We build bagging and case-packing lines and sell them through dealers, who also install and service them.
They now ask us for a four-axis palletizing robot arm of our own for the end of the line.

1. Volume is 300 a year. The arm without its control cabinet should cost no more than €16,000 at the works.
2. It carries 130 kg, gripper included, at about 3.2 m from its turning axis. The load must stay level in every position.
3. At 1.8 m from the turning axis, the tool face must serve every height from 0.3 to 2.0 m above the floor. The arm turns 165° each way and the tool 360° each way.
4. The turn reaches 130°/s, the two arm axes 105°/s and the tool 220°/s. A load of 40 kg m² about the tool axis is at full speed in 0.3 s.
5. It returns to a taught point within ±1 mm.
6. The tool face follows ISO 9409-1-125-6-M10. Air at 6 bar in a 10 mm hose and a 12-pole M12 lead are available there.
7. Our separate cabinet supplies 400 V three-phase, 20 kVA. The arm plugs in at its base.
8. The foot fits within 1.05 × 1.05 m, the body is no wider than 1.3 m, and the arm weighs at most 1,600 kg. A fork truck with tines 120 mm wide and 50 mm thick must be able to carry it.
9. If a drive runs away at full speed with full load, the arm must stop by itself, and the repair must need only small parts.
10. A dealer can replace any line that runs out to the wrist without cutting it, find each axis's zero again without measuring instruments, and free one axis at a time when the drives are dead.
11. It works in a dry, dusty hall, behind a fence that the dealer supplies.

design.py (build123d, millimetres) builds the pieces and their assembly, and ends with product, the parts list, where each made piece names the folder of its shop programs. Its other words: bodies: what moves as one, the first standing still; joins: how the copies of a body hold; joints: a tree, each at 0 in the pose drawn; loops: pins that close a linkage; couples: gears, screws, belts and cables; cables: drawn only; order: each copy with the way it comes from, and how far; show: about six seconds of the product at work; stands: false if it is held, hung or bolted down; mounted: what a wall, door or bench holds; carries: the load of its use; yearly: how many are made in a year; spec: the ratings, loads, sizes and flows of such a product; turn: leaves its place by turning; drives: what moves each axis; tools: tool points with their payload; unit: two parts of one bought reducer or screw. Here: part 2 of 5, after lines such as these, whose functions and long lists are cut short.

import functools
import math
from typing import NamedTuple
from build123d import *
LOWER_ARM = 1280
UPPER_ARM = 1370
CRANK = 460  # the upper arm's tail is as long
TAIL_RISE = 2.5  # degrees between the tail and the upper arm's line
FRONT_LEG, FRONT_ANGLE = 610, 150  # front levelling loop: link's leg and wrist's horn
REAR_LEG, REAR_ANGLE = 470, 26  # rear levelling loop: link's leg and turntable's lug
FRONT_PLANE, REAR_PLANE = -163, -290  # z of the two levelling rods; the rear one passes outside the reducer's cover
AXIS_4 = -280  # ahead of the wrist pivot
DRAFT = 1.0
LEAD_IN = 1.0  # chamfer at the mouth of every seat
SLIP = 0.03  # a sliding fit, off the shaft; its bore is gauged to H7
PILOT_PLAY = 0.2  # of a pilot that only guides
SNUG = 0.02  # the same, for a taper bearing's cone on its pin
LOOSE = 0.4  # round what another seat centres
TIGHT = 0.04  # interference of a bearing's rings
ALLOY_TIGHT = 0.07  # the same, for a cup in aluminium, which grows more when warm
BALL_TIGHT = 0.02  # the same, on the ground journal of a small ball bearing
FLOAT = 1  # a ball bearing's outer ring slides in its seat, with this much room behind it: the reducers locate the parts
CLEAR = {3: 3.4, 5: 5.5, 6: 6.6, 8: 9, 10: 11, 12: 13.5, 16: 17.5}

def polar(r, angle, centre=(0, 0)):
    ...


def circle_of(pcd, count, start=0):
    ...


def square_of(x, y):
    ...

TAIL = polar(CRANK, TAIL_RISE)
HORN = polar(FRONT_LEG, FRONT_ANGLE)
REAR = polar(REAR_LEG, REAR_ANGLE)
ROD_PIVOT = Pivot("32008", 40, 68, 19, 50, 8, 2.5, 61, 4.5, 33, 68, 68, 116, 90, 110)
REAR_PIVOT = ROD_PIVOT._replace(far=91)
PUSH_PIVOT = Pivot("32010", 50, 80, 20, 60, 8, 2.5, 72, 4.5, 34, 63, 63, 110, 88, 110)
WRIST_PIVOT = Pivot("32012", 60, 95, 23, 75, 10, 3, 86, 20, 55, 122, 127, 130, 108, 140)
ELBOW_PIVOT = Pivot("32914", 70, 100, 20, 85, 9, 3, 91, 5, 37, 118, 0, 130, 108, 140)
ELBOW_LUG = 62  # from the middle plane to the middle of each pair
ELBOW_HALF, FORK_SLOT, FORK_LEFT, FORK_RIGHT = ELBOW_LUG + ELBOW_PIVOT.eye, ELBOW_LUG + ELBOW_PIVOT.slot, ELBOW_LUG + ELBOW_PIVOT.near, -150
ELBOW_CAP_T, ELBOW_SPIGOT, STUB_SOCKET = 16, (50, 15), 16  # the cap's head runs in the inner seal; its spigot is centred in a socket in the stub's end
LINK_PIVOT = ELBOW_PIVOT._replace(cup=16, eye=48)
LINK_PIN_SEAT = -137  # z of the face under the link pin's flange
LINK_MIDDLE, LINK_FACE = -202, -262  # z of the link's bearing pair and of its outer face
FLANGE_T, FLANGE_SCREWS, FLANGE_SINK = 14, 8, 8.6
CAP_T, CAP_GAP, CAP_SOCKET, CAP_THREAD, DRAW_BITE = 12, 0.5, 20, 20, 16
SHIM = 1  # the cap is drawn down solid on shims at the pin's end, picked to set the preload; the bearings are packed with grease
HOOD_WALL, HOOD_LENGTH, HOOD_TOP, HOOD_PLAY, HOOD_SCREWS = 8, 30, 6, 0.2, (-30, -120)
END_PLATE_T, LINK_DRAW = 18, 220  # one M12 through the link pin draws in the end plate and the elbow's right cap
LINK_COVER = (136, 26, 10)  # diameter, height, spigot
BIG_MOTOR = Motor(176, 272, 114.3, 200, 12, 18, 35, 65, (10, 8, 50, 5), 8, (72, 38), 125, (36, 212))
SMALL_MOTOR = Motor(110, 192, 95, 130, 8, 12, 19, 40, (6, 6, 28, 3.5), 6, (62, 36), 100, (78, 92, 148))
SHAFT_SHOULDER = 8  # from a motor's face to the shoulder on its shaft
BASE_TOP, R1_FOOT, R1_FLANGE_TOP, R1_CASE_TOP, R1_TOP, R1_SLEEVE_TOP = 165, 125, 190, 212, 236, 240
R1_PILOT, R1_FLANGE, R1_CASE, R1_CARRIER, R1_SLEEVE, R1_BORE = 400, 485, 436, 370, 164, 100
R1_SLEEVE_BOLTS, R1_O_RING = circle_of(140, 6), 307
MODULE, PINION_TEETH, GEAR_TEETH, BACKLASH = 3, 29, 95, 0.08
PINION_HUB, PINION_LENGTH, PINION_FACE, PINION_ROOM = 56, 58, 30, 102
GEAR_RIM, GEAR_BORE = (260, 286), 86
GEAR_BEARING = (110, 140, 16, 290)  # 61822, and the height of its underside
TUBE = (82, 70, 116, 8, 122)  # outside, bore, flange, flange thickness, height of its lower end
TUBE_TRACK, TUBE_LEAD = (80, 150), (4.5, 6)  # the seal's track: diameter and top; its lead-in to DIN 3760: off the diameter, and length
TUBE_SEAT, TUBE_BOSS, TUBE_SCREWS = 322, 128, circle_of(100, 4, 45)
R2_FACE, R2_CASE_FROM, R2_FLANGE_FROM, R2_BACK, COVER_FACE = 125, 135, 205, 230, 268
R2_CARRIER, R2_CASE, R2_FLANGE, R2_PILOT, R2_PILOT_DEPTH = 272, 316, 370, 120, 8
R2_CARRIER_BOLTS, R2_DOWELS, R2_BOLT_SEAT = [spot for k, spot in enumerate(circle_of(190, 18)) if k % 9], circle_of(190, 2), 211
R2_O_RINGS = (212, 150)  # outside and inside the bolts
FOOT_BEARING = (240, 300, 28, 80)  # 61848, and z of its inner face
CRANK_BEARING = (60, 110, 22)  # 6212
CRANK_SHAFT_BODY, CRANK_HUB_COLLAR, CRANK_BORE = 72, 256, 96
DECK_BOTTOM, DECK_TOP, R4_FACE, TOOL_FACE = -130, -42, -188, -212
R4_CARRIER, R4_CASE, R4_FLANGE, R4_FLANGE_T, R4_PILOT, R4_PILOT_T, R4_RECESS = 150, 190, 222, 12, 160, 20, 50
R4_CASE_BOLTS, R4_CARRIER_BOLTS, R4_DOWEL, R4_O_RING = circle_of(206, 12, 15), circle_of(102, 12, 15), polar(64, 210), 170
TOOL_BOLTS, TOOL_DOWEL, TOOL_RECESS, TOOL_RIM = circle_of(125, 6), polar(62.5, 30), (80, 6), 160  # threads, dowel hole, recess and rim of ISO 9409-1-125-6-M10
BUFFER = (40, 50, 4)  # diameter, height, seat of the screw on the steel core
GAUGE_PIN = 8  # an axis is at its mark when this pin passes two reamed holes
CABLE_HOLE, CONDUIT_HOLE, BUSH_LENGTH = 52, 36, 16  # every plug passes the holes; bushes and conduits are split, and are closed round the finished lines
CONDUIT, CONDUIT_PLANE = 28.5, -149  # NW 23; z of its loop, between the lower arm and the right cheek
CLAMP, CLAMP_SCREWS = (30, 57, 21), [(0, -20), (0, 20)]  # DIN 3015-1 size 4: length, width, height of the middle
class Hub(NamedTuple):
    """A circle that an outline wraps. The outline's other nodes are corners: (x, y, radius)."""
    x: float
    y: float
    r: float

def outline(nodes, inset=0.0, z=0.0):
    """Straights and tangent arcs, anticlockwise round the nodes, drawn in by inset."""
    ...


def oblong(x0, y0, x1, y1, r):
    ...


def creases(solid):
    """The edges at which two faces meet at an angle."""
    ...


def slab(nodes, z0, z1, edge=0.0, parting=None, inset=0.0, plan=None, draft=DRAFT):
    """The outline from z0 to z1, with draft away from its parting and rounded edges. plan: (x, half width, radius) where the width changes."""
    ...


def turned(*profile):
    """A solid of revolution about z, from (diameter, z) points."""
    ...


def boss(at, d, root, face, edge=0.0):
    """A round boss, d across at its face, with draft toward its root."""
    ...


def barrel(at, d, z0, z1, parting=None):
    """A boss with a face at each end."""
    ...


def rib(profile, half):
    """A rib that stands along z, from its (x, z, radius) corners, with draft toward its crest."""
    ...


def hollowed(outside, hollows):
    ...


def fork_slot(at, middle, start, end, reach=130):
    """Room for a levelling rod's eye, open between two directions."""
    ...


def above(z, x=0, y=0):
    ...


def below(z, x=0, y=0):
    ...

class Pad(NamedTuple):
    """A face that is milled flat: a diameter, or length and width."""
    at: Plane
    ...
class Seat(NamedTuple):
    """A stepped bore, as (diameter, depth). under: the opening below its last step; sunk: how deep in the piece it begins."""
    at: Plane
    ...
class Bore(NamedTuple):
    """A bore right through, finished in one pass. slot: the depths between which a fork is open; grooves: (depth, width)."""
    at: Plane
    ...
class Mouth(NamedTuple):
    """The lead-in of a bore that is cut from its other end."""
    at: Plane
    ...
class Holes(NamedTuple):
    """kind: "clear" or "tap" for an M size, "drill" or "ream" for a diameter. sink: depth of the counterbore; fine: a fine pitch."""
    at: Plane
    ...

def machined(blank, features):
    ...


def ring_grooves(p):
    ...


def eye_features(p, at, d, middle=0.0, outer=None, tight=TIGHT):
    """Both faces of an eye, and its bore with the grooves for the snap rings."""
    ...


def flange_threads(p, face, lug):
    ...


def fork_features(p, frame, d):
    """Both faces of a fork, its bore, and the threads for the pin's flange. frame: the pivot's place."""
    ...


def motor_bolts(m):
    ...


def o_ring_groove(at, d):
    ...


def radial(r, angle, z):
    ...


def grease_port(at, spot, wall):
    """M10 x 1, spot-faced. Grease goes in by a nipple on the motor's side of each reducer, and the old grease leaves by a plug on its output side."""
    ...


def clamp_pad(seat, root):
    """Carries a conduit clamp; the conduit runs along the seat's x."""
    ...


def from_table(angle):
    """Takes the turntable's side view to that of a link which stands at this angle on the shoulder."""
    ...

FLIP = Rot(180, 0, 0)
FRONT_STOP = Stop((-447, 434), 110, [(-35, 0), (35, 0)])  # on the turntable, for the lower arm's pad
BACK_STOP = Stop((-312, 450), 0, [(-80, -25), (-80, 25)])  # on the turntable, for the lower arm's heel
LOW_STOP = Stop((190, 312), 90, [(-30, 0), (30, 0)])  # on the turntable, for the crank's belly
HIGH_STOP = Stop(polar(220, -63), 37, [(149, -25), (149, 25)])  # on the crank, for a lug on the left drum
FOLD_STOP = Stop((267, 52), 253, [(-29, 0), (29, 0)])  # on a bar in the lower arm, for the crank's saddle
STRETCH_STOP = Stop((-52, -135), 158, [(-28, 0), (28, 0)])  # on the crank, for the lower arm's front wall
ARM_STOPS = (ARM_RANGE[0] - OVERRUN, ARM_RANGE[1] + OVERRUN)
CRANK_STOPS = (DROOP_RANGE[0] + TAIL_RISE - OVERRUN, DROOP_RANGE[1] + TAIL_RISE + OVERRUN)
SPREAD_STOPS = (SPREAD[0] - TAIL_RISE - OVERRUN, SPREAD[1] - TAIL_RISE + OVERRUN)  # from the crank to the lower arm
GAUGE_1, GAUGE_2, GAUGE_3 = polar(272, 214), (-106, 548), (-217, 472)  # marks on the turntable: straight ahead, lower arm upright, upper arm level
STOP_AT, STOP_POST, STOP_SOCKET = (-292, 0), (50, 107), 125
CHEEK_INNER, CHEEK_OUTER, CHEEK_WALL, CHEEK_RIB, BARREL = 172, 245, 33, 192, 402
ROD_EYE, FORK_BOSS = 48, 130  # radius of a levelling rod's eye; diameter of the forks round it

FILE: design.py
# ---------------------------------------------------------------- lower arm; x from the shoulder, +y is its front
FOOT_R, FOOT_SLOT, LOWER_WALL, LEFT_LEG, FORK_FLOOR = 166, 66, 13, 122, 1062
LOWER_SIDE = [Hub(0, 0, FOOT_R), (250, -46, 160), (880, -46, 600), Hub(LOWER_ARM, 0, 78), (1075, 126, 200), (935, FOOT_R, 160)]
LOWER_PLAN = [(-300, 118, 30), (230, 118, 800), (965, 102, 110), (1110, 146, 110), (1450, 146, 30)]
LOWER_ROOM_FROM, LOWER_ROOM_R = 190, 30  # where the box's walls run into the solid legs, and with what radius
LOWER_WINDOWS, LOWER_WINDOW = (362, 602, 842), 100
FOOT_LIP = STRETCH_STOP.tips(Rot(0, 0, -SPREAD_STOPS[1])).position.X + 0.7  # with room for its draft
FOOT_OPENING = [(-270, -270, 20), (600, -270, 20), (600, -20, 20), (200, FOOT_R - 20, 20), (FOOT_LIP, FOOT_R - 46, 8), (FOOT_LIP, 220, 12), (-270, 220, 20)]
FOOT_PLAN = [(-300, FOOT_SLOT, 20), (575, FOOT_SLOT, 65)]  # the opening ends in an arch, since axis 1 twists the rear wall both ways
STOP_PAD = [(-44, 0, 24), (30, 0, 11), (50, 42, 11), (-46, 84, 11), (-76, 16, 11)]  # from the tips of the front buffers
HEEL = [(-100, -46, 6), (-52, 0, 16), (48, 0, 6), (48, 46, 12), (-134, 124, 6), (-100, 0, 20)]  # from the tips of the back buffers
FOLD_BAR = [(-30, -108, 8), (30, -90, 8), (30, -BUFFER[1], 5), (-30, -BUFFER[1], 5)]  # from the tips of its buffers
LEDGE = [(0, 150, 4), (104, 128, 4), (122, 156, 4), (60, 190, 120), (0, 190, 4)]  # on the front of the right leg
SLING_BOSS, SLING_HOLE, SLING_FACE, SLING_RECESS, SLING_SCREWS = ((1008, 50), 88), 46, 146, (72, 5), circle_of(60, 6)
ELBOW_BOSS, FOOT_RING, FOOT_THROAT = 146, 342, 284
FORK_PLAN = [(1000, 84, 20), (1096, 84, 100), (1190, FORK_SLOT, 100), (1500, FORK_SLOT, 20)]  # the fork widens for the upper arm's hub
LEG_RECESS = (116, 280, 18)  # inside the right leg
LOWER_CABLE_IN, LOWER_CABLE_OUT = (226, 120), -2
ARM_CLAMP = Plane(Pos(236, 32, CONDUIT_PLANE + CLAMP[2]) * Rot(0, 0, 90) * FLIP)
ELBOW_FRAME = Pos(LOWER_ARM, 0)


@functools.cache
def lower_arm_outside():
    (spot, d), half = SLING_BOSS, LOWER_PLAN[0][1]
    with BuildPart() as arm:
        add(slab(LOWER_SIDE, -150, 150, 12, plan=LOWER_PLAN))
        add(slab(STOP_PAD, -72, 72, 9).moved(FRONT_STOP.tips(from_table(ARM_STOPS[1]))))
        add(slab(HEEL, 2 - half, 6 - FOOT_SLOT, 3, parting=6 - FOOT_SLOT).moved(BACK_STOP.tips(from_table(ARM_STOPS[0]))))
        add(slab(LEDGE, 2 - R2_FACE, -106, parting=-106))
        add(clamp_pad(ARM_CLAMP, 14))
        add([boss((0, 0), FOOT_RING, 92, LEFT_LEG), boss((0, 0), FOOT_RING, -92, -R2_FACE)])
        add([boss((LOWER_ARM, 0), ELBOW_BOSS, 110, FORK_LEFT), boss((LOWER_ARM, 0), ELBOW_BOSS, -110, FORK_RIGHT)])
        for side in (-1, 1):
            add(boss(spot, d, side * 96, side * SLING_FACE, 5))
            for angle in (150, 215):
                add(rib([(40, 92, 2), (105, 92, 2), (104, 100, 2), (40, 135, 2)], 7).moved(Pos(*spot) * Rot(0, 0, angle) * Rot(90 - side * 90, 0, 0)))
            add(boss(spot, SLING_RECESS[0], side * (SLING_FACE + 1), side * (SLING_FACE - SLING_RECESS[1])), mode=Mode.SUBTRACT)
    return arm.part


def lower_arm_hollows():
    floor = [(LOWER_ROOM_FROM - LOWER_WALL, y, LOWER_ROOM_R + LOWER_WALL) for y in (FOOT_R, LOWER_SIDE[1][1])]
    room = slab(floor + LOWER_SIDE[2:], -150, 150, 6, inset=LOWER_WALL, plan=LOWER_PLAN) & Solid.make_box(FORK_FLOOR - LOWER_WALL, 600, 600, Plane((0, -300, -300)))
    bar, (hub, rim, deep) = slab(FOLD_BAR, -112, 112, draft=0).moved(FOLD_STOP.tips()), LEG_RECESS
    return [room - bar, slab(FOOT_OPENING, -150, 150, 6, plan=FOOT_PLAN) - bar,
            slab(oblong(FORK_FLOOR, -140, 1420, 200, 20), -150, 150, 14, plan=FORK_PLAN),
            turned((hub - 8, 4 - FOOT_SLOT), (hub + 14, -FOOT_SLOT - deep), (rim - 14, -FOOT_SLOT - deep), (rim + 8, 4 - FOOT_SLOT)),
            *[Solid.make_cylinder(LOWER_WINDOW / 2, 40, Plane((x, FOOT_R - 35, 0), z_dir=(0, 1, 0))) for x in LOWER_WINDOWS],
            Solid.make_cylinder(CABLE_HOLE / 2, LOWER_WALL + 4, Plane((FORK_FLOOR + 2, LOWER_CABLE_OUT, 0), z_dir=(-1, 0, 0))),
            barrel(SLING_BOSS[0], SLING_HOLE - 1, -SLING_FACE - 24, SLING_FACE + 24), boss(LOWER_CABLE_IN, CABLE_HOLE - 1, -90, -142), boss((0, 0), FOOT_THROAT, FOOT_BEARING[3] + 6, FOOT_SLOT - 7)]


@functools.cache
def lower_arm_casting():
    return hollowed(lower_arm_outside(), lower_arm_hollows())


ARM_DOWELS, ARM_GROOVE = Holes(below(-R2_FACE), R2_DOWELS, "ream", 16, 20), o_ring_groove(below(-R2_FACE), R2_O_RINGS[0])
ARM_CLAMP_HOLES, ARM_BUFFERS = Holes(ARM_CLAMP, CLAMP_SCREWS, "tap", 6, 13), FOLD_STOP.holes()
LOWER_ARM_FEATURES = [
    Pad(above(LEFT_LEG), FOOT_RING), Seat(above(LEFT_LEG), ((FOOT_BEARING[1] + SLIP, LEFT_LEG - FOOT_BEARING[3] + FLOAT),), under=FOOT_THROAT),
    Pad(below(-R2_FACE), FOOT_RING), Seat(below(-R2_FACE), ((R2_PILOT, R2_PILOT_DEPTH), (CRANK_SHAFT_BODY, R2_FACE - FOOT_SLOT)), under=CRANK_SHAFT_BODY),
    Holes(below(-R2_FACE), R2_CARRIER_BOLTS, "tap", 16, 28), ARM_DOWELS, ARM_GROOVE, ARM_CLAMP_HOLES, ARM_BUFFERS,
    Holes(Plane(from_table(90) * Pos(*GAUGE_2, 2 - LOWER_PLAN[0][1]) * FLIP), [(0, 0)], "ream", GAUGE_PIN, 16),
    *[Holes(face(side * (SLING_FACE - SLING_RECESS[1]), *SLING_BOSS[0]), SLING_SCREWS, "tap", 5, 10) for face, side in ((above, 1), (below, -1))],
    Pad(above(FORK_LEFT, LOWER_ARM), ELBOW_BOSS), Pad(below(FORK_RIGHT, LOWER_ARM), ELBOW_BOSS),
    Seat(below(FORK_RIGHT, LOWER_ARM), ((ELBOW_PIVOT.flange + LOOSE, LINK_PIN_SEAT - FORK_RIGHT),), under=ELBOW_PIVOT.land - 10),
    Bore(above(FORK_LEFT, LOWER_ARM), ELBOW_PIVOT.land, FORK_LEFT - LINK_PIN_SEAT, slot=(FORK_LEFT - FORK_SLOT, FORK_LEFT + FORK_SLOT)),
    *[flange_threads(ELBOW_PIVOT, face, abs(face.origin.Z) - FORK_SLOT) for face in (above(FORK_LEFT, LOWER_ARM), below(LINK_PIN_SEAT, LOWER_ARM))]]


def make_lower_arm():
    return machined(lower_arm_casting(), LOWER_ARM_FEATURES)


# ---------------------------------------------------------------- crank and counterweight; x from the shoulder
CRANK_HALF, CRANK_FACE, CRANK_HUB, CRANK_END, PUSH_BOSS = 56, 60, 236, 650, 114
CRANK_SIDE = [Hub(0, 0, 116), (300, -104, 90), (440, -66, 50), (490, -100, 20), (560, -140, 30), (CRANK_END - 6, -146, 8), (CRANK_END - 6, 34, 8), (530, 76, 50), (250, 70, 300)]
CRANK_ROOM = [(118, -86, 20), (300, -80, 30), (440, -62, 10), (470, -84, 10), (700, -98, 10), (700, 130, 10), (268, 130, 10), (268, 42, 10), (118, 62, 20)]
CRANK_CORE, CRANK_CORE_Z = [Hub(0, 0, 92), (180, -80, 10), (180, 56, 10)], (-30, 16)  # the hub is hollow
CRANK_DRAIN = oblong(350, -190, 520, -40, 10)
CRANK_BELLY = [(-28, 0, 8), (26, 0, 8), (26, 40, 8), (-40, 40, 8)]  # from the tips of the low buffers
CRANK_SADDLE = oblong(-25, 0, 26, 30, 5)  # from the tips of the buffers in the lower arm
CRANK_NOSE = [(-25, -BUFFER[1], 5), (-25, -80, 12), (70, -160, 5), (50, -BUFFER[1], 5)]  # from the tips of its buffers
CRANK_DOG, DOG_Z = [(-170, -102, 6), (-30, -126, 30), (35, -102, 10), (48, -BUFFER[1], 4), (-170, -BUFFER[1], 6)], (-20, CHEEK_INNER - 2)  # reaches out beside the arm's foot
DOG_GUSSET, DOG_GUSSET_END = [(-160, -90, 6), (35, -90, 6), (45, -52, 20), (10, -4, 20), (-160, 10, 6)], 124  # it slopes from the crank's side up to the buffers
DOG_POCKET, DOG_POCKET_Z = [Hub(-90, -70, 18), Hub(-22, -64, 32)], (-48, 22)  # its root is hollow
DOG_CORE = ((Hub(-19, -65, 25), 12), (Hub(-4, -74, 14), 76), (Hub(-6, -84, 10), 128))  # and so is its arm
DOG_ROOT = 20  # radius between the dog and its web
CRANK_FLANGE, CRANK_FLANGE_HALF = oblong(604, -150, CRANK_END - 3, 32, 8), 112
WEIGHT_BOLTS, WEIGHT_DOWELS = [(y, z) for y in (-112, -6) for z in (-86, 86)], [(-59, -86), (-59, 86)]
WEIGHT_JOINT = Plane((CRANK_END, 0, 0), (0, 1, 0), (1, 0, 0))
WEIGHT_PADS = [(-59, -80), (-59, 80)]
WEIGHT_PAD = (164, 56)
WEIGHT_HALF, WING_TIP, WEIGHT_WALL = 150, 234, 42
WEIGHT_SIDE = [(CRANK_END + 3, -152, 10), (700, -160, 20), (762, -216, 14), (832, -170, 14), (826, -88, 30), (831, 40, 14), (CRANK_END + 3, 34, 10)]
WING_ROOT = [(694, -152, 8), (762, -212, 8), (828, -168, 8), (820, -84, 8)]
WING_END = [(728, -216, 8), (758, -292, 8), (822, -240, 8), (804, -168, 8)]
WEIGHT_CHANNEL = [(600, -96, 10), (880, -124, 10), (880, 80, 10), (600, 80, 10)]  # the push rod folds into it
WEIGHT_CORE = ((Hub(770, -150, 30), 0), (Hub(770, -153, 28), WEIGHT_HALF - 20), (Hub(777, -212, 16), WING_TIP - 30))  # through the heel and into the wings
WEIGHT_POCKET = (-130, 12, 66, 108)  # for the screws


def weight_pads(z0, z1):
    return [slab(oblong(y - WEIGHT_PAD[0] / 2, z - WEIGHT_PAD[1] / 2, y + WEIGHT_PAD[0] / 2, z + WEIGHT_PAD[1] / 2, 8), z0, z1, draft=0).moved(WEIGHT_JOINT.location) for y, z in WEIGHT_PADS]


@functools.cache
def crank_outside():
    with BuildPart() as crank:
        add(slab(CRANK_SIDE, -CRANK_HALF, CRANK_HALF, 6))
        add(barrel((0, 0), CRANK_HUB, -CRANK_FACE, CRANK_FACE))
        add(barrel((CRANK, 0), PUSH_BOSS, -PUSH_PIVOT.far, PUSH_PIVOT.near))
        add(slab(CRANK_FLANGE, -CRANK_FLANGE_HALF, CRANK_FLANGE_HALF, 5))
        add(weight_pads(-10, 0))
        for stop, nodes, frame in ((LOW_STOP, CRANK_BELLY, from_table(CRANK_STOPS[0])), (FOLD_STOP, CRANK_SADDLE, Rot(0, 0, SPREAD_STOPS[0])), (STRETCH_STOP, CRANK_NOSE, Location())):
            add(stop.block(nodes, 3 - CRANK_HALF, CRANK_HALF - 3, frame))
        slope = Plane((0, 0, CRANK_HALF), z_dir=(0, DOG_GUSSET_END - CRANK_HALF, BUFFER[1]))
        gusset = slab(DOG_GUSSET, DOG_Z[0] + 4, DOG_GUSSET_END + 10, 3, parting=0).split(slope, Keep.BOTTOM).moved(HIGH_STOP.tips())
        add(HIGH_STOP.block(CRANK_DOG, *DOG_Z) + gusset - boss((0, 0), FOOT_RING + 8, CHEEK_INNER, CRANK_HALF - 2, DOG_ROOT))
    return crank.part


def tapered_core(stations):
    return Solid.make_loft([Wire.make_circle(hub.r, Plane((hub.x, hub.y, z))) for hub, z in stations], ruled=True)


def crank_hollows():
    return [*[slab(room, -PUSH_PIVOT.slot, PUSH_PIVOT.slot, 4) for room in (CRANK_ROOM, CRANK_DRAIN)], slab(CRANK_CORE, *CRANK_CORE_Z, 8),
            turned((0, -CRANK_FACE), (CRANK_BORE, -CRANK_FACE), (CRANK_BORE, CRANK_FACE), (0, CRANK_FACE)),
            (slab(DOG_POCKET, *DOG_POCKET_Z, 6, parting=0) + tapered_core(DOG_CORE)).moved(HIGH_STOP.tips())]


@functools.cache
def crank_casting():
    return hollowed(crank_outside(), crank_hollows())


CRANK_FRAME = Pos(CRANK, 0) * FLIP
CRANK_DOWELS, CRANK_GROOVES = Holes(above(CRANK_FACE), R2_DOWELS, "ream", 16, 18), [o_ring_groove(above(CRANK_FACE), d) for d in R2_O_RINGS]
CRANK_END_DOWELS = Holes(WEIGHT_JOINT, WEIGHT_DOWELS, "ream", 12, 15)
CRANK_BUFFERS = HIGH_STOP.drafted_holes() + STRETCH_STOP.drafted_holes()
CRANK_FEATURES = [
    Pad(above(CRANK_FACE), CRANK_HUB), Seat(above(CRANK_FACE), ((R2_PILOT, R2_PILOT_DEPTH),), under=CRANK_BORE), Holes(above(CRANK_FACE), R2_CARRIER_BOLTS, "tap", 16, 32), CRANK_DOWELS, *CRANK_GROOVES,
    Pad(below(-CRANK_FACE), CRANK_HUB), Seat(below(-CRANK_FACE), ((CRANK_BEARING[1] + SLIP, CRANK_BEARING[2] + FLOAT),), under=CRANK_BORE),
    *fork_features(PUSH_PIVOT, CRANK_FRAME, PUSH_BOSS),
    *[Pad(Plane(WEIGHT_JOINT.location * Pos(*spot)), WEIGHT_PAD) for spot in WEIGHT_PADS],
    Holes(WEIGHT_JOINT, WEIGHT_BOLTS, "tap", 16, 30), CRANK_END_DOWELS, *CRANK_BUFFERS,
    Holes(Plane(from_table(TAIL_RISE) * Pos(*GAUGE_3, DOG_Z[1])), [(0, 0)], "ream", GAUGE_PIN, 12)]


def make_crank():
    return machined(crank_casting(), CRANK_FEATURES)


@functools.cache
def counterweight_outside():
    with BuildPart() as weight:
        add(slab(WEIGHT_SIDE, -WEIGHT_HALF, WEIGHT_HALF, 5))
        for side in (-1, 1):
            add(Solid.make_loft([outline(WING_ROOT, 3, side * (WEIGHT_HALF - 6)), outline(WING_END, 0, side * WING_TIP)], ruled=True))
        add(weight_pads(0, 10))
    return weight.part


def counterweight_hollows():
    y0, y1, z0, z1 = WEIGHT_POCKET
    pocket = slab(oblong(y0, z0, y1, z1, 12), WEIGHT_WALL, 200, draft=0).moved(WEIGHT_JOINT.location)
    heel = tapered_core(WEIGHT_CORE)
    return [pocket, pocket.mirror(Plane.XY), heel, heel.mirror(Plane.XY), slab(WEIGHT_CHANNEL, -38, 38, 6)]


@functools.cache
def counterweight_casting():
    return hollowed(counterweight_outside(), counterweight_hollows())


WEIGHT_FACE = Plane(WEIGHT_JOINT.location * FLIP)
WEIGHT_SCREWS = Holes(WEIGHT_JOINT.offset(WEIGHT_WALL), WEIGHT_BOLTS, "clear", 16, WEIGHT_WALL, through=True, sink=2)
COUNTERWEIGHT_FEATURES = [*[Pad(Plane(WEIGHT_FACE.location * Pos(*spot)), WEIGHT_PAD) for spot in WEIGHT_PADS], Holes(WEIGHT_FACE, WEIGHT_DOWELS, "ream", 12, 17), WEIGHT_SCREWS]


def make_counterweight():
    return machined(counterweight_casting(), COUNTERWEIGHT_FEATURES)

# ---------------------------------------------------------------- push rod and levelling rods; x from eye to eye
PUSH_EYE, PUSH_HALF, PUSH_WEB, PUSH_RIM, PUSH_RIB = 55, 28, 7, 14, 660
PUSH_SIDE = [Hub(0, 0, PUSH_EYE - 2), (300, -186, 420), (1010, -176, 300), Hub(LOWER_ARM, 0, PUSH_EYE - 2), (985, -70, 250), (320, -72, 300)]
ROD_HALF, ROD_DEPTH, ROD_NECK, ROD_WEB, ROD_RIM, ROD_RIB = 18, 24, 31, 5, 9, 215


def recesses(side_outline, rim, web, half, bays):
    """The panels that make a rod an I-section, on both sides, each between two x."""
    panel = slab(side_outline, web, half + 6, parting=half + 6, inset=rim, draft=4)
    tools = []
    for x0, x1 in bays:
        bay = (panel & slab(oblong(x0, -300, x1, 300, 10), web - 1, half + 7, parting=half + 7, draft=4)).solid()
        bay = bay.fillet(3, creases(bay))
        tools += [bay, bay.mirror(Plane.XY)]
    return tools


@functools.cache
def push_rod_casting():
    with BuildPart() as rod:
        add(slab(PUSH_SIDE, -PUSH_HALF, PUSH_HALF, 4))
        add(recesses(PUSH_SIDE, PUSH_RIM, PUSH_WEB, PUSH_HALF, [(85, PUSH_RIB - 7), (PUSH_RIB + 7, LOWER_ARM - 85)]), mode=Mode.SUBTRACT)
        add([barrel((x, 0), 2 * PUSH_EYE, -PUSH_PIVOT.eye, PUSH_PIVOT.eye) for x in (0, LOWER_ARM)])
    return rod.part


PUSH_ROD_FEATURES = [feature for x in (0, LOWER_ARM) for feature in eye_features(PUSH_PIVOT, (x, 0), 2 * PUSH_EYE)]


def make_push_rod():
    return machined(push_rod_casting(), PUSH_ROD_FEATURES)


@functools.cache
def rod_casting(length):
    side = [Hub(0, 0, ROD_NECK), (ROD_RIB, -ROD_DEPTH, 600), (length - ROD_RIB, -ROD_DEPTH, 600), Hub(length, 0, ROD_NECK), (length - ROD_RIB, ROD_DEPTH, 600), (ROD_RIB, ROD_DEPTH, 600)]
    with BuildPart() as rod:
        add(slab(side, -ROD_HALF, ROD_HALF, 3))
        add(recesses(side, ROD_RIM, ROD_WEB, ROD_HALF, [(66, ROD_RIB - 22), (ROD_RIB - 8, length - ROD_RIB + 8), (length - ROD_RIB + 22, length - 66)]), mode=Mode.SUBTRACT)
        add([barrel((x, 0), 2 * ROD_EYE - 1, -ROD_PIVOT.eye, ROD_PIVOT.eye) for x in (0, length)])
    return rod.part


def rod_features(length):
    return [feature for x in (0, length) for feature in eye_features(ROD_PIVOT, (x, 0), 2 * ROD_EYE)]


def make_front_rod():
    return machined(rod_casting(UPPER_ARM), rod_features(UPPER_ARM))


def make_rear_rod():
    return machined(rod_casting(LOWER_ARM), rod_features(LOWER_ARM))


# ---------------------------------------------------------------- upper arm; x from the elbow toward the tail
UPPER_WALL, ELBOW_HUB, WRIST_EYE = 10, 150, 128
UPPER_SIDE = [Hub(-UPPER_ARM, 0, 62), (-1175, -68, 300), (-262, 84, 170), (-120, 10, 60), Hub(0, 0, 77), (118, 42, 40), (262, 38, 120), Hub(*TAIL, 56),
              (335, 134, 300), (180, 264, 260), (-255, 264, 500), (-1190, 56, 400)]
UPPER_PLAN = [(-1500, 52, 30), (-1275, 52, 150), (-1120, 78, 150), (170, 78, 400), (380, 60, 400), (600, 60, 30)]
UPPER_WINDOWS, UPPER_WINDOW, UPPER_SLOPE = (-1065, -770, -475), (104, 76), 12.5
UPPER_WINDOW_FACES = [Pos(x, UPPER_SIDE[-1][1] + (x - UPPER_SIDE[-1][0]) * math.tan(math.radians(UPPER_SLOPE))) * Rot(0, 0, UPPER_SLOPE) * Rot(-90, 0, 0) for x in UPPER_WINDOWS]
UPPER_ROOM = (-1292, 290)
TAIL_SLOT = [(305, -120, 12), (600, -120, 12), (600, 200, 12), (420, 200, 12), (376, 90, 12), (305, 124, 12)]
ELBOW_GAP, GAP_ROOF = 33, 96  # the harness crosses the elbow's axis between two hollow lugs
LUG_BOSS, LUG_INSIDE, CAST_LEAD_IN = 124, ELBOW_LUG - ELBOW_PIVOT.eye, 2  # a boss on each lug's inner side holds the seal; its lead-in comes off the core
GAP_FOOT, GAP_FOOT_HALF, GAP_ROOF_HALF = -100, 215, 60  # its core's foot, under the hub; half its length there and at the roof
GAP_SIDE = [(-GAP_FOOT_HALF, GAP_FOOT, 20), (GAP_FOOT_HALF, GAP_FOOT, 20), (GAP_ROOF_HALF, GAP_ROOF, 20), (-GAP_ROOF_HALF, GAP_ROOF, 20)]
GAP_ENDS = [*GAP_SIDE[:2], (0, GAP_FOOT + (GAP_ROOF - GAP_FOOT) * GAP_FOOT_HALF / (GAP_FOOT_HALF - GAP_ROOF_HALF), 20)]  # its sloping ends, run on until they meet
GAP_END_R = 12  # between these ends and the lugs, since axis 1 bends the arm both ways there; the roof stays flat for the bush
DRESS_HOLES = [(x, y + side * 30) for x, y in ((-1046, 24), (-564, 116), (-206, 190)) for side in (-1, 1)]  # for the clamps of a user's conduit
SCOOP_AT = Pos(150 - UPPER_ARM, 38) * Rot(0, 0, 140)  # a scoop in the top lets the conduit out aslant, along its x
SCOOP, SCOOP_HALF = oblong(0, -70, 130, 29, 5), 29
UPPER_CABLE_FACE = SCOOP_AT * Rot(0, 90, 0)
GAP_FACE, TAIL_FRAME = Pos(0, GAP_ROOF - 0.5) * Rot(90, 0, 0), Pos(*TAIL)


def upper_arm_bosses():
    return [barrel((0, 0), ELBOW_HUB - 8, -ELBOW_HALF, ELBOW_HALF), barrel((-UPPER_ARM, 0), WRIST_EYE, -WRIST_PIVOT.eye, WRIST_PIVOT.eye), barrel(TAIL, PUSH_BOSS, -PUSH_PIVOT.far, PUSH_PIVOT.near)]


@functools.cache
def upper_arm_outside():
    with BuildPart() as arm:
        add(slab(UPPER_SIDE, -90, 90, 13, plan=UPPER_PLAN))
        add(upper_arm_bosses())
    return arm.part


def upper_arm_hollows():
    room = slab(UPPER_SIDE, -90, 90, 5, inset=UPPER_WALL, plan=UPPER_PLAN) & Solid.make_box(UPPER_ROOM[1] - UPPER_ROOM[0], 600, 600, Plane((UPPER_ROOM[0], -200, -300)))
    walls = slab(GAP_SIDE, -ELBOW_GAP - UPPER_WALL, ELBOW_GAP + UPPER_WALL, 12, inset=-UPPER_WALL)
    window = slab(oblong(-UPPER_WINDOW[0] / 2, -UPPER_WINDOW[1] / 2, UPPER_WINDOW[0] / 2, UPPER_WINDOW[1] / 2, 20), -25, 15, draft=0)
    gap = slab(GAP_SIDE, -ELBOW_GAP, ELBOW_GAP, 2) & slab(GAP_ENDS, -ELBOW_GAP, ELBOW_GAP, GAP_END_R)
    mouth = ELBOW_PIVOT.od + 2 * CAST_LEAD_IN
    lug = boss((0, 0), LUG_BOSS, ELBOW_GAP + 2, LUG_INSIDE, 2) - turned((0, LUG_INSIDE - 1), (mouth + 2, LUG_INSIDE - 1), (mouth - 12, LUG_INSIDE + 6), (0, LUG_INSIDE + 6))
    return [room - walls - upper_arm_bosses()[0] - slab(SCOOP, -90, 90, inset=-UPPER_WALL).moved(SCOOP_AT), slab(SCOOP, -SCOOP_HALF, SCOOP_HALF, 3, draft=0).moved(SCOOP_AT),
            gap - lug - lug.mirror(Plane.XY), slab(TAIL_SLOT, -PUSH_PIVOT.slot, PUSH_PIVOT.slot, 6),
            *[window.moved(face) for face in UPPER_WINDOW_FACES],
            *[Solid.make_cylinder(d / 2, 40).moved(place * Pos(0, 0, -20)) for d, place in ((CABLE_HOLE, GAP_FACE), (CONDUIT_HOLE, UPPER_CABLE_FACE))]]


@functools.cache
def upper_arm_casting():
    return hollowed(upper_arm_outside(), upper_arm_hollows())


ELBOW_GROOVES = tuple((depth + lug, width) for lug in (0, 2 * ELBOW_LUG) for depth, width in ring_grooves(ELBOW_PIVOT))
UPPER_ARM_FEATURES = [Pad(above(ELBOW_HALF), ELBOW_HUB - 8), Pad(below(-ELBOW_HALF), ELBOW_HUB - 8),
                      Bore(above(ELBOW_HALF), ELBOW_PIVOT.od - ALLOY_TIGHT, 2 * ELBOW_HALF, (ELBOW_HALF - LUG_INSIDE, ELBOW_HALF + LUG_INSIDE), ELBOW_GROOVES),
                      *eye_features(WRIST_PIVOT, (-UPPER_ARM, 0), WRIST_EYE, tight=ALLOY_TIGHT),
                      *fork_features(PUSH_PIVOT, TAIL_FRAME, PUSH_BOSS), Holes(above(UPPER_PLAN[2][1]), DRESS_HOLES, "tap", 6, UPPER_WALL + 1, through=True)]


def make_upper_arm():
    return machined(upper_arm_casting(), UPPER_ARM_FEATURES)


# ---------------------------------------------------------------- triangular link; from the elbow
LINK_PLATE, LINK_HUB = (-228, -202), 146
LINK_SIDE = [Hub(0, 0, 86), Hub(*REAR, 58), (-10, 158, 220), Hub(*HORN, 60)]
LINK_CHEEK = [Hub(0, 0, 59), (455, -80, 12), (455, 92, 12)]  # the front fork's inner cheek, from its pivot toward the elbow
LINK_CHEEK_PLAN = [(-80, -124, 4), (250, -124, 60), (425, -211, 4), (470, -211, 4), (470, -204, 2), (258, -98, 80), (-80, -98, 4)]
LINK_RIB = [(60, -206, 3), (371, -206, 3), (370, -200, 1), (60, -162, 3)]
LINK_FRONT, LINK_REAR = Pos(*HORN, FRONT_PLANE) * FLIP, Pos(*REAR, REAR_PLANE) * FLIP
LINK_OPEN, ALONG_LEG = (180, 416), Pos(*HORN) * Rot(0, 0, FRONT_ANGLE - 180)


@functools.cache
def link_outside():
    rod, middle = ROD_PIVOT, sum(LINK_PLATE) / 2
    with BuildPart() as link:
        add(slab(LINK_SIDE, *LINK_PLATE, 6))
        for at, d, faces in (((0, 0), LINK_HUB, (LINK_FACE, LINK_MIDDLE + LINK_PIVOT.eye)), (HORN, FORK_BOSS - 8, (FRONT_PLANE - rod.near, FRONT_PLANE - rod.slot)),
                             (REAR, FORK_BOSS, (REAR_PLANE - REAR_PIVOT.near, REAR_PLANE + REAR_PIVOT.far))):
            add(barrel(at, d, *faces, parting=middle))
        cheek = slab(LINK_CHEEK, middle, -90, parting=middle, inset=-1.5) & slab(LINK_CHEEK_PLAN, -150, 150, draft=0).rotate(Axis.X, 90)
        add(cheek.moved(ALONG_LEG))
        add(rib(LINK_RIB, 9).moved(Rot(0, 0, REAR_ANGLE)))
        add(boss(HORN, FORK_BOSS - 8, FRONT_PLANE + rod.slot, FRONT_PLANE + rod.far))
    return link.part


def link_hollows():
    return [fork_slot(REAR, REAR_PLANE, *LINK_OPEN)]


@functools.cache
def link_casting():
    return hollowed(link_outside(), link_hollows())


LINK_FEATURES = [*eye_features(LINK_PIVOT, (0, 0), LINK_HUB, LINK_MIDDLE, LINK_FACE), *fork_features(ROD_PIVOT, LINK_FRONT, FORK_BOSS - 8), *fork_features(REAR_PIVOT, LINK_REAR, FORK_BOSS)]


def make_link():
    return machined(link_casting(), LINK_FEATURES)


# ---------------------------------------------------------------- wrist housing; from the wrist pivot
WRIST_HALF, CHEEK_INSIDE, HORN_PLATE, WRIST_BOSS = 116, 98, (-125, -98), 142
DECK_PLAN = [(-402, -WRIST_HALF - 1, 72), (-150, -WRIST_HALF - 1, 14), (-150, WRIST_HALF + 1, 14), (-402, WRIST_HALF + 1, 72), (-404.5, 0, 300)]
WRIST_CHEEK = [(-300, -126, 8), (-142, -126, 40), Hub(0, 0, 66), (-215, -47, 60), (-300, -47, 8)]
HORN_SIDE = [(-352, -124, 30), (-142, -124, 40), Hub(0, 0, 64), (-120, 52, 120), Hub(*HORN, 58)]
HORN_WINDOW = [(-350, -30, 20), (-122, -30, 22), (-492, 258, 26)]
HORN_STRUT = ((-50, -398, -350, -118, -48), (248, -556, -508, -118, -100))  # its foot and its top: height, x from and to, z from and to
HORN_FRAME, HORN_OPEN = Pos(*HORN, FRONT_PLANE), (-64, 164)
DECK_ROOM, DECK_CORE, DECK_WALL = 148, (-100, -66), 12  # the deck is hollow, and sealed inside with oil-proof primer
UPRIGHT = Rot(-90, 0, 0)  # stands a thing on the wrist's deck


def deck(height, way=1):
    return Plane((AXIS_4, height, 0), (1, 0, 0), (0, way, 0))


@functools.cache
def wrist_outside():
    rod, p = ROD_PIVOT, WRIST_PIVOT
    with BuildPart() as wrist:
        add(slab(DECK_PLAN, DECK_BOTTOM + 3, DECK_TOP - 4, 6).moved(UPRIGHT))
        add(boss((AXIS_4, 0), R4_FLANGE, DECK_BOTTOM + 12, DECK_BOTTOM).moved(UPRIGHT))
        add(slab(oblong(AXIS_4 - 58, -58, AXIS_4 + 58, 58, 8), DECK_TOP - 8, DECK_TOP, parting=DECK_TOP).moved(UPRIGHT))
        add(slab(WRIST_CHEEK, CHEEK_INSIDE, WRIST_HALF + 4, 6))
        add(slab(HORN_SIDE, *HORN_PLATE, 5))
        add(slab(HORN_WINDOW, HORN_PLATE[0] - 1, HORN_PLATE[1] + 1, draft=-2 * DRAFT), mode=Mode.SUBTRACT)
        add(Solid.make_loft([outline([(x0 + lean, -z1, 6), (x1 - lean, -z1, 6), (x1, -z0, 6), (x0, -z0, 6)], 0, y)
                             for y, x0, x1, z0, z1 in HORN_STRUT for lean in [(z1 - z0) * math.tan(math.radians(2 * DRAFT))]], ruled=True).moved(UPRIGHT))
        add([barrel((0, 0), WRIST_BOSS, p.slot, p.near), barrel((0, 0), WRIST_BOSS, -p.far, -p.slot, parting=sum(HORN_PLATE) / 2)])
        add(barrel(HORN, FORK_BOSS, FRONT_PLANE - rod.far, FRONT_PLANE + rod.near, parting=sum(HORN_PLATE) / 2))
    return wrist.part


def wrist_hollows():
    return [fork_slot(HORN, FRONT_PLANE, *HORN_OPEN), boss((AXIS_4, 0), DECK_ROOM, DECK_BOTTOM - 1, DECK_CORE[0] + 1).moved(UPRIGHT),
            slab([(x, z, max(r, 24)) for x, z, r in DECK_PLAN], *DECK_CORE, 6, inset=DECK_WALL).moved(UPRIGHT)]


@functools.cache
def wrist_casting():
    return hollowed(wrist_outside(), wrist_hollows())


WRIST_PORT = grease_port(deck(DECK_TOP - 4), (80, -60), DECK_TOP - 4 - DECK_CORE[1])
OUTLET_SIDE = 74  # to the right of the middle
OUTLET_SCREWS = [(95, OUTLET_SIDE + y) for y in (-12, 12)]
WRIST_OUTLET_HOLES = Holes(deck(DECK_TOP - 4), OUTLET_SCREWS, "tap", 6, 13)
DECK_GROOVE, MOTOR_4_GROOVE = o_ring_groove(deck(DECK_BOTTOM, -1), R4_O_RING), o_ring_groove(deck(DECK_TOP), SMALL_MOTOR.o_ring)
WRIST_FEATURES = [
    Pad(deck(DECK_BOTTOM, -1), R4_FLANGE), Seat(deck(DECK_BOTTOM, -1), ((R4_PILOT, R4_PILOT_T + 2),), under=DECK_ROOM), Holes(deck(DECK_BOTTOM, -1), R4_CASE_BOLTS, "tap", 8, 21),
    Seat(deck(DECK_CORE[1], -1), ((SMALL_MOTOR.spigot, DECK_TOP - DECK_CORE[1] + 2),), under=SMALL_MOTOR.spigot, sunk=DECK_CORE[1] - DECK_BOTTOM),  # bored in line with the reducer's seat
    Pad(deck(DECK_TOP), (116, 116)), Mouth(deck(DECK_TOP), SMALL_MOTOR.spigot), Holes(deck(DECK_TOP), motor_bolts(SMALL_MOTOR), "tap", 8, 16),
    Holes(below(HORN_PLATE[0], AXIS_4, DECK_BOTTOM + 17), [(0, 0)], "ream", GAUGE_PIN, 12),  # a gauge bar links it with the hole in the tool flange's rim
    WRIST_PORT, WRIST_OUTLET_HOLES, DECK_GROOVE, MOTOR_4_GROOVE, *fork_features(WRIST_PIVOT, Pos(0, 0), WRIST_BOSS), *fork_features(ROD_PIVOT, HORN_FRAME, FORK_BOSS)]


def make_wrist_housing():
    return machined(wrist_casting(), WRIST_FEATURES)


# The conduit slides on a collar round the left boss and a tongue on the cheek
SADDLE_T, SADDLE_BORE = 2, WRIST_BOSS + 2
SADDLE_TONGUE = [(-150, -88, 12), (-62, -88, 20), Hub(0, 0, 60), (-150, -16, 12)]


def make_conduit_saddle():
    with BuildPart() as saddle:
        with BuildSketch(Plane.XY.offset(CHEEK_INSIDE)):
            add(Face(outline(SADDLE_TONGUE)))
        extrude(amount=-SADDLE_T)
        with BuildSketch(Plane.XY.offset(CHEEK_INSIDE)):
            Circle(SADDLE_BORE / 2 + SADDLE_T)
        extrude(amount=WRIST_PIVOT.slot - CHEEK_INSIDE)
        with Locations((0, 0, CHEEK_INSIDE)):
            CounterSinkHole(SADDLE_BORE / 2, SADDLE_BORE / 2 + LEAD_IN)
        fillet(saddle.edges().group_by(Axis.Z)[0].sort_by(SortBy.RADIUS)[-1], SADDLE_T / 2)
    return saddle.part


# ---------------------------------------------------------------- turned pieces: sections as (diameter, z), anticlockwise
EDGE = 0.8  # chamfer on every outer corner
ROOT_RADIUS = 0.5  # where a gear meets its hub
PRESS = 0.07  # interference of the link's cover and the crank shaft, ground for bored seats


def chamfered(section):
    points = []
    for a, b, c in zip(section[-1:] + section[:-1], section, section[1:] + section[:1]):
        u, v = Vector((b[0] - a[0]) / 2, b[1] - a[1]), Vector((c[0] - b[0]) / 2, c[1] - b[1])
        if b[0] and u.normalized().cross(v.normalized()).Z > 0.99 and min(u.length, v.length) > 1.8:
            u, v = u.normalized() * EDGE, v.normalized() * EDGE
            points += [(b[0] - 2 * u.X, b[1] - u.Y), (b[0] + 2 * v.X, b[1] + v.Y)]
        else:
            points.append(b)
    return points


def revolved(section, features=(), roots=()):
    """roots: the section's inside corners that are rounded."""
    with BuildPart() as piece:
        with BuildSketch(Plane.XZ) as half:
            Polygon(*[(d / 2, z) for d, z in chamfered(section)], align=None)
            if roots:
                fillet([half.vertices().sort_by_distance((d / 2, z))[0] for d, z in roots], ROOT_RADIUS)
        revolve(axis=Axis.Z)
        for feature in features:
            add(feature.tools(), mode=Mode.SUBTRACT)
    return piece.part


def pin_section(p, end):
    """Flange, body in the near lug, and a journal that is pushed by hand through the cones and into the cap."""
    top, body, journal = p.near + FLANGE_T, p.land - SLIP, p.bore - SNUG
    return [(0, end), (journal, end), (journal, p.cone), (body, p.cone), (body, p.near), (p.flange, p.near), (p.flange, top), (0, top)]


def pin_end(p):
    return -p.cone - CAP_SOCKET + SHIM


def flange_holes(p):
    return Holes(above(p.near + FLANGE_T), circle_of(p.pcd, FLANGE_SCREWS), "clear", 8, FLANGE_T, through=True, sink=FLANGE_SINK)


def draw_hole(p):
    top = p.near + FLANGE_T
    return Holes(above(top), [(0, 0)], "clear", 12, top - pin_end(p), through=True, sink=top - (p.draw - p.cone - CAP_SOCKET - DRAW_BITE))


def make_rod_pin():
    return revolved(pin_section(ROD_PIVOT, pin_end(ROD_PIVOT)), [flange_holes(ROD_PIVOT), draw_hole(ROD_PIVOT)])


def make_push_rod_pin():
    return revolved(pin_section(PUSH_PIVOT, pin_end(PUSH_PIVOT)), [flange_holes(PUSH_PIVOT), draw_hole(PUSH_PIVOT)])


def make_wrist_pin():
    return revolved(pin_section(WRIST_PIVOT, pin_end(WRIST_PIVOT)), [flange_holes(WRIST_PIVOT), draw_hole(WRIST_PIVOT)])


# Each stub's pair, and the link's, is set by shims at the end of its pin. The elbow pin and the caps are drawn from the middle of their lug, the link pin from the middle plane.
LINK_CONE, STUB_END = LINK_MIDDLE - LINK_PIVOT.cone, SHIM - ELBOW_PIVOT.cone
STUB_FLOOR, SPIGOT_END, ELBOW_PIN_TOP = STUB_END + STUB_SOCKET, ELBOW_SPIGOT[1] - ELBOW_PIVOT.cone, ELBOW_PIVOT.near + FLANGE_T
STUB = [(0, STUB_FLOOR), (ELBOW_SPIGOT[0], STUB_FLOOR), (ELBOW_SPIGOT[0], STUB_END), *pin_section(ELBOW_PIVOT, STUB_END)[1:4]]
ELBOW_PIN = STUB + pin_section(ELBOW_PIVOT, STUB_END)[4:]
ELBOW_DRAW = Holes(above(ELBOW_PIN_TOP), [(0, 0)], "clear", 12, ELBOW_PIN_TOP - STUB_END, through=True, sink=ELBOW_PIN_TOP - (SPIGOT_END - DRAW_BITE + ELBOW_PIVOT.draw))
LINK_PIN_BORE = Holes(below(LINK_CONE + SHIM), [(0, 0)], "clear", 12, -ELBOW_LUG - STUB_END - LINK_CONE - SHIM, through=True)
LINK_PIN_HOLES = flange_holes(ELBOW_PIVOT)._replace(at=below(LINK_PIN_SEAT - FLANGE_T))
ELBOW_CAP = [(0, -ELBOW_PIVOT.cone - ELBOW_CAP_T), (ELBOW_PIVOT.land - SLIP, -ELBOW_PIVOT.cone - ELBOW_CAP_T), (ELBOW_PIVOT.land - SLIP, -ELBOW_PIVOT.cone),
             (ELBOW_SPIGOT[0] - 2 * SLIP, -ELBOW_PIVOT.cone), (ELBOW_SPIGOT[0] - 2 * SLIP, SPIGOT_END), (0, SPIGOT_END)]
ELBOW_CAP_THREAD = Holes(above(SPIGOT_END), [(0, 0)], "tap", 12, CAP_THREAD)


def link_pin_section():
    """The link's journal and seal land, the flange, the body in the right cheek, and the stub of the elbow's right pair."""
    p, end, shoulder, under = ELBOW_PIVOT, LINK_CONE + SHIM, LINK_MIDDLE + LINK_PIVOT.cone, LINK_PIN_SEAT - FLANGE_T
    body, journal = p.land - SLIP, p.bore - SNUG
    return [(0, end), (journal, end), (journal, shoulder), (body, shoulder), (body, under), (p.flange, under), (p.flange, LINK_PIN_SEAT), (body, LINK_PIN_SEAT),
            *[(d, -ELBOW_LUG - z) for d, z in reversed(STUB)]]


def make_elbow_pin():
    return revolved(ELBOW_PIN, [flange_holes(ELBOW_PIVOT), ELBOW_DRAW])


def make_link_pin():
    return revolved(link_pin_section(), [LINK_PIN_HOLES, LINK_PIN_BORE])


def make_elbow_cap():
    return revolved(ELBOW_CAP, [ELBOW_CAP_THREAD])


def cap_section(p, d):
    """A plain head, and a sleeve that goes through the far lug to the bearing."""
    under, sleeve = -p.far - CAP_GAP, p.land - SLIP
    return [(0, under - CAP_T), (d, under - CAP_T), (d, under), (sleeve, under), (sleeve, -p.cone), (p.bore, -p.cone), (p.bore, -p.cone - CAP_SOCKET), (0, -p.cone - CAP_SOCKET)]


def cap_thread(p):
    return Holes(above(-p.cone - CAP_SOCKET), [(0, 0)], "tap", 12, CAP_THREAD)


ROD_CAP, REAR_CAP, PUSH_CAP = (cap_section(p, p.flange) for p in (ROD_PIVOT, REAR_PIVOT, PUSH_PIVOT))
WRIST_CAP = cap_section(WRIST_PIVOT, WRIST_PIVOT.flange + 2 * HOOD_WALL)


def make_rod_cap():
    return revolved(ROD_CAP, [cap_thread(ROD_PIVOT)])


def make_rear_rod_cap():
    return revolved(REAR_CAP, [cap_thread(REAR_PIVOT)])


def make_push_rod_cap():
    return revolved(PUSH_CAP, [cap_thread(PUSH_PIVOT)])


def make_wrist_cap():
    return revolved(WRIST_CAP, [cap_thread(WRIST_PIVOT)])


def hood_section(p):
    inside, outside = p.flange + HOOD_PLAY, p.flange + 2 * HOOD_WALL
    return [(0, HOOD_LENGTH - HOOD_TOP), (inside, HOOD_LENGTH - HOOD_TOP), (inside, 0), (outside, 0), (outside, HOOD_LENGTH - 2), (outside - 4, HOOD_LENGTH), (0, HOOD_LENGTH)]


def hood_threads(p):
    """For two set screws on the rim of the pin's flange"""
    return [Holes(Plane((*polar(p.flange / 2 + HOOD_WALL, angle), FLANGE_T / 2), (0, 0, 1), (*polar(1, angle), 0)), [(0, 0)], "tap", 6, HOOD_WALL + 3, through=True) for angle in HOOD_SCREWS]


def make_large_hood():
    return revolved(hood_section(ELBOW_PIVOT), hood_threads(ELBOW_PIVOT))


def make_small_hood():
    return revolved(hood_section(ROD_PIVOT), hood_threads(ROD_PIVOT))


def ring_section(inside, outside, z0, z1):
    return [(inside, z0), (outside, z0), (outside, z1), (inside, z1)]


END_PLATE = ring_section(CLEAR[12], ELBOW_PIVOT.land - 1, LINK_CONE - END_PLATE_T, LINK_CONE)
LINK_SPIGOT = ELBOW_PIVOT.od - TIGHT + PRESS
LINK_COVER_SECTION = [(0, LINK_COVER[1] - HOOD_TOP), (ELBOW_PIVOT.od - 10, LINK_COVER[1] - HOOD_TOP), (ELBOW_PIVOT.od - 10, -LINK_COVER[2]), (LINK_SPIGOT, -LINK_COVER[2]), (LINK_SPIGOT, 0),
                      (LINK_COVER[0] - 8, 0), (LINK_COVER[0] - 8, 1.5), (LINK_COVER[0], 1.5),  # a step to lever it off
                      (LINK_COVER[0], LINK_COVER[1] - 2), (LINK_COVER[0] - 4, LINK_COVER[1]), (0, LINK_COVER[1])]


def make_end_plate():
    return revolved(END_PLATE)


def make_link_cover():
    return revolved(LINK_COVER_SECTION)


SPIGOT, SPIGOT_LENGTH, HUB_COLLAR_FROM = R2_PILOT - SLIP, R2_PILOT_DEPTH - 2, FOOT_BEARING[3] + FOOT_BEARING[2]
CRANK_HUB_SECTION = [(CRANK_BORE, CRANK_FACE - SPIGOT_LENGTH), (R2_PILOT - PILOT_PLAY, CRANK_FACE - SPIGOT_LENGTH), (R2_PILOT - PILOT_PLAY, CRANK_FACE),  # the dowels locate it on the crank
                     (FOOT_BEARING[0] + TIGHT, CRANK_FACE), (FOOT_BEARING[0] + TIGHT, HUB_COLLAR_FROM),
                     (CRANK_HUB_COLLAR, HUB_COLLAR_FROM), (CRANK_HUB_COLLAR, R2_FACE), (SPIGOT, R2_FACE), (SPIGOT, R2_FACE + SPIGOT_LENGTH), (CRANK_BORE, R2_FACE + SPIGOT_LENGTH)]
HUB_GROOVES = [o_ring_groove(above(R2_FACE), d) for d in R2_O_RINGS]
CRANK_HUB_FEATURES = [*[Holes(above(R2_FACE), spots, kind, 16, R2_FACE - CRANK_FACE, through=True) for spots, kind in ((R2_CARRIER_BOLTS, "clear"), (R2_DOWELS, "ream"))], *HUB_GROOVES]
CRANK_JOURNAL = CRANK_BEARING[0] + BALL_TIGHT
CRANK_SHAFT = [(0, CRANK_FACE - CRANK_BEARING[2] - 2), (CRANK_JOURNAL, CRANK_FACE - CRANK_BEARING[2] - 2), (CRANK_JOURNAL, CRANK_FACE), (CRANK_SHAFT_BODY + PRESS, CRANK_FACE),
               (CRANK_SHAFT_BODY + PRESS, R2_FACE - R2_PILOT_DEPTH), (SPIGOT, R2_FACE - R2_PILOT_DEPTH), (SPIGOT, R2_FACE + R2_PILOT_DEPTH - 0.2), (0, R2_FACE + R2_PILOT_DEPTH - 0.2)]


def make_crank_hub():
    return revolved(CRANK_HUB_SECTION, CRANK_HUB_FEATURES)


def make_crank_shaft():
    return revolved(CRANK_SHAFT)


STOP_POST_SECTION = ring_section(0, STOP_POST[0] - 0.2, -STOP_SOCKET, STOP_POST[1])
TRACK = TUBE_TRACK[0] - SLIP
TUBE_SECTION = [(TUBE[1], TUBE[4]), (TRACK - TUBE_LEAD[0], TUBE[4]), (TRACK, TUBE[4] + TUBE_LEAD[1]), (TRACK, TUBE_TRACK[1]), (TUBE[0] - PILOT_PLAY, TUBE_TRACK[1] + 1), (TUBE[0] - PILOT_PLAY, TUBE_SEAT),
                (TUBE[2], TUBE_SEAT), (TUBE[2], TUBE_SEAT + TUBE[3]), (TUBE[1], TUBE_SEAT + TUBE[3])]
TUBE_HOLES = Holes(above(TUBE_SEAT + TUBE[3]), TUBE_SCREWS, "clear", 6, TUBE[3], through=True)
TOOL_T = R4_FACE - TOOL_FACE
TOOL_FLANGE = [(0, TOOL_RECESS[1]), (TOOL_RECESS[0], TOOL_RECESS[1]), (TOOL_RECESS[0], 0), (TOOL_RIM, 0), (TOOL_RIM, TOOL_T), (R4_RECESS - SLIP, TOOL_T), (R4_RECESS - SLIP, TOOL_T + 4), (0, TOOL_T + 4)]
TOOL_FLANGE_HOLES = [Holes(below(0), R4_CARRIER_BOLTS, "clear", 8, TOOL_T, through=True, sink=9), Holes(below(0), TOOL_BOLTS, "tap", 10, 16), Holes(below(0), [TOOL_DOWEL], "ream", 10, 12),
                     Holes(below(0), [R4_DOWEL], "ream", 8, TOOL_T, through=True)]
TOOL_GAUGE = Holes(radial(TOOL_RIM / 2, 90, TOOL_T / 2), [(0, 0)], "ream", GAUGE_PIN, 12)


def make_stop_post():
    return revolved(STOP_POST_SECTION)


def make_cable_tube():
    return revolved(TUBE_SECTION, [TUBE_HOLES])


def make_tool_flange():
    return revolved(TOOL_FLANGE, [*TOOL_FLANGE_HOLES, TOOL_GAUGE])


# ---------------------------------------------------------------- gears of axis 1
# They run at 11 m/s and need grade 6 to 7. The shop can't grind flanks, so nothing is quenched after cutting: both are of quenched and tempered steel, finish-hobbed
# on their ground seats, and plasma nitrided. At the drive's peak the flanks carry 600 MPa of the 1,000 that they bear
def tooth_gaps(teeth, z0, z1):
    """The gaps between involute teeth of 20 degrees; one tooth stands on +x."""
    pitch, angle = MODULE * teeth / 2, math.radians(20)
    base, root, tip = pitch * math.cos(angle), pitch - 1.25 * MODULE, pitch + MODULE + 0.5
    involute = lambda r: math.tan(a := math.acos(min(base / r, 1))) - a
    half = lambda r: math.degrees((math.pi * MODULE + 2 * BACKLASH) / 4 / pitch - involute(pitch) + involute(r))
    radii = [max(base, root) + (tip - max(base, root)) * k / 5 for k in range(6)]
    flanks = [[Vector(*polar(r, side * half(r)), z0) for r in radii] for side in (-1, 1)]
    floor = [Vector(*polar(root, side * half(root)), z0) for side in (-1, 1)]
    edges = [Edge.make_spline(flank) for flank in flanks] + [Edge.make_line(flanks[0][-1], flanks[1][-1]), Edge.make_line(*floor)]
    edges += [Edge.make_line(a, flank[0]) for a, flank in zip(floor, flanks) if base > root]
    gap = Solid.extrude(Face(Wire(edges)), (0, 0, z1 - z0))
    return [gap.rotate(Axis.Z, 360 * (k + 0.5) / teeth) for k in range(teeth)]


def tip_diameter(teeth):
    return MODULE * (teeth + 2)


def keyway_top(m):
    return m.shaft / 2 - m.key[3] + m.key[1] + 0.3


PINION_END = -SHAFT_SHOULDER - PINION_LENGTH
PINION_SECTION = [(BIG_MOTOR.shaft, PINION_END), (tip_diameter(PINION_TEETH), PINION_END), (tip_diameter(PINION_TEETH), PINION_END + PINION_FACE), (PINION_HUB, PINION_END + PINION_FACE),
                  (PINION_HUB, -SHAFT_SHOULDER), (BIG_MOTOR.shaft, -SHAFT_SHOULDER)]
GEAR_JOURNAL, GEAR_TOP = GEAR_BEARING[0] + BALL_TIGHT, GEAR_BEARING[3] + GEAR_BEARING[2] - 0.5
GEAR_SECTION = [(GEAR_BORE, R1_SLEEVE_TOP - 6), (R1_BORE - SLIP, R1_SLEEVE_TOP - 6), (R1_BORE - SLIP, R1_SLEEVE_TOP), (R1_SLEEVE, R1_SLEEVE_TOP), (R1_SLEEVE, GEAR_RIM[0]), (tip_diameter(GEAR_TEETH), GEAR_RIM[0]),
                (tip_diameter(GEAR_TEETH), GEAR_RIM[1]), (GEAR_BEARING[0] + 8, GEAR_RIM[1]), (GEAR_BEARING[0] + 8, GEAR_BEARING[3]), (GEAR_JOURNAL, GEAR_BEARING[3]), (GEAR_JOURNAL, GEAR_TOP), (GEAR_BORE, GEAR_TOP)]

GEAR_HOLES = Holes(above(GEAR_RIM[1]), R1_SLEEVE_BOLTS, "clear", 8, GEAR_RIM[1] - R1_SLEEVE_TOP, through=True, sink=10)


def make_pinion():
    with BuildPart() as pinion:
        add(revolved(PINION_SECTION, roots=[(PINION_HUB, PINION_END + PINION_FACE)]))
        add(tooth_gaps(PINION_TEETH, PINION_END - 1, PINION_END + PINION_FACE + 1), mode=Mode.SUBTRACT)
        Box(keyway_top(BIG_MOTOR), BIG_MOTOR.key[0], -2 * PINION_END, align=(Align.MIN, Align.CENTER, Align.MAX), mode=Mode.SUBTRACT)
    return pinion.part


def make_centre_gear():
    with BuildPart() as gear:
        add(revolved(GEAR_SECTION, [GEAR_HOLES], roots=[(R1_SLEEVE, GEAR_RIM[0]), (GEAR_BEARING[0] + 8, GEAR_RIM[1])]))
        add(tooth_gaps(GEAR_TEETH, GEAR_RIM[0] - 1, GEAR_RIM[1] + 1), mode=Mode.SUBTRACT)
    return gear.part


# ---------------------------------------------------------------- connector plate, board and wrist outlet
class Fitting(NamedTuple):
    """A bought part that is screwed into a plate: its thread, its head, and the bore in each of its ends."""
    thread: int
    pitch: float
    back: float
    head: float
    high: float
    bore: float
    deep: float
    wired: bool = False  # its back is closed, and leads come out of it


FITTINGS = {"Air union": Fitting(20, 1, 28, 24, 14, 10, 42), "Tool socket": Fitting(16, 1.5, 14, 20, 16, 12, 10), "Release socket": Fitting(16, 1.5, 14, 20, 16, 12, 10, True)}
PLUGS = {"Power": (20, 26, 52), "Encoder": (12, 18, 34), "Tool": (12, 16, 34)}  # thread, diameter, length
POWER_SOCKET, POWER_CUTOUT, POWER_SCREWS = (-92, 0), (80, 30), square_of(50, 16)
SIGNAL_SOCKET, SIGNAL_CUTOUT, SIGNAL_SCREWS = (-10, 0), 30, square_of(16.5, 16.5)
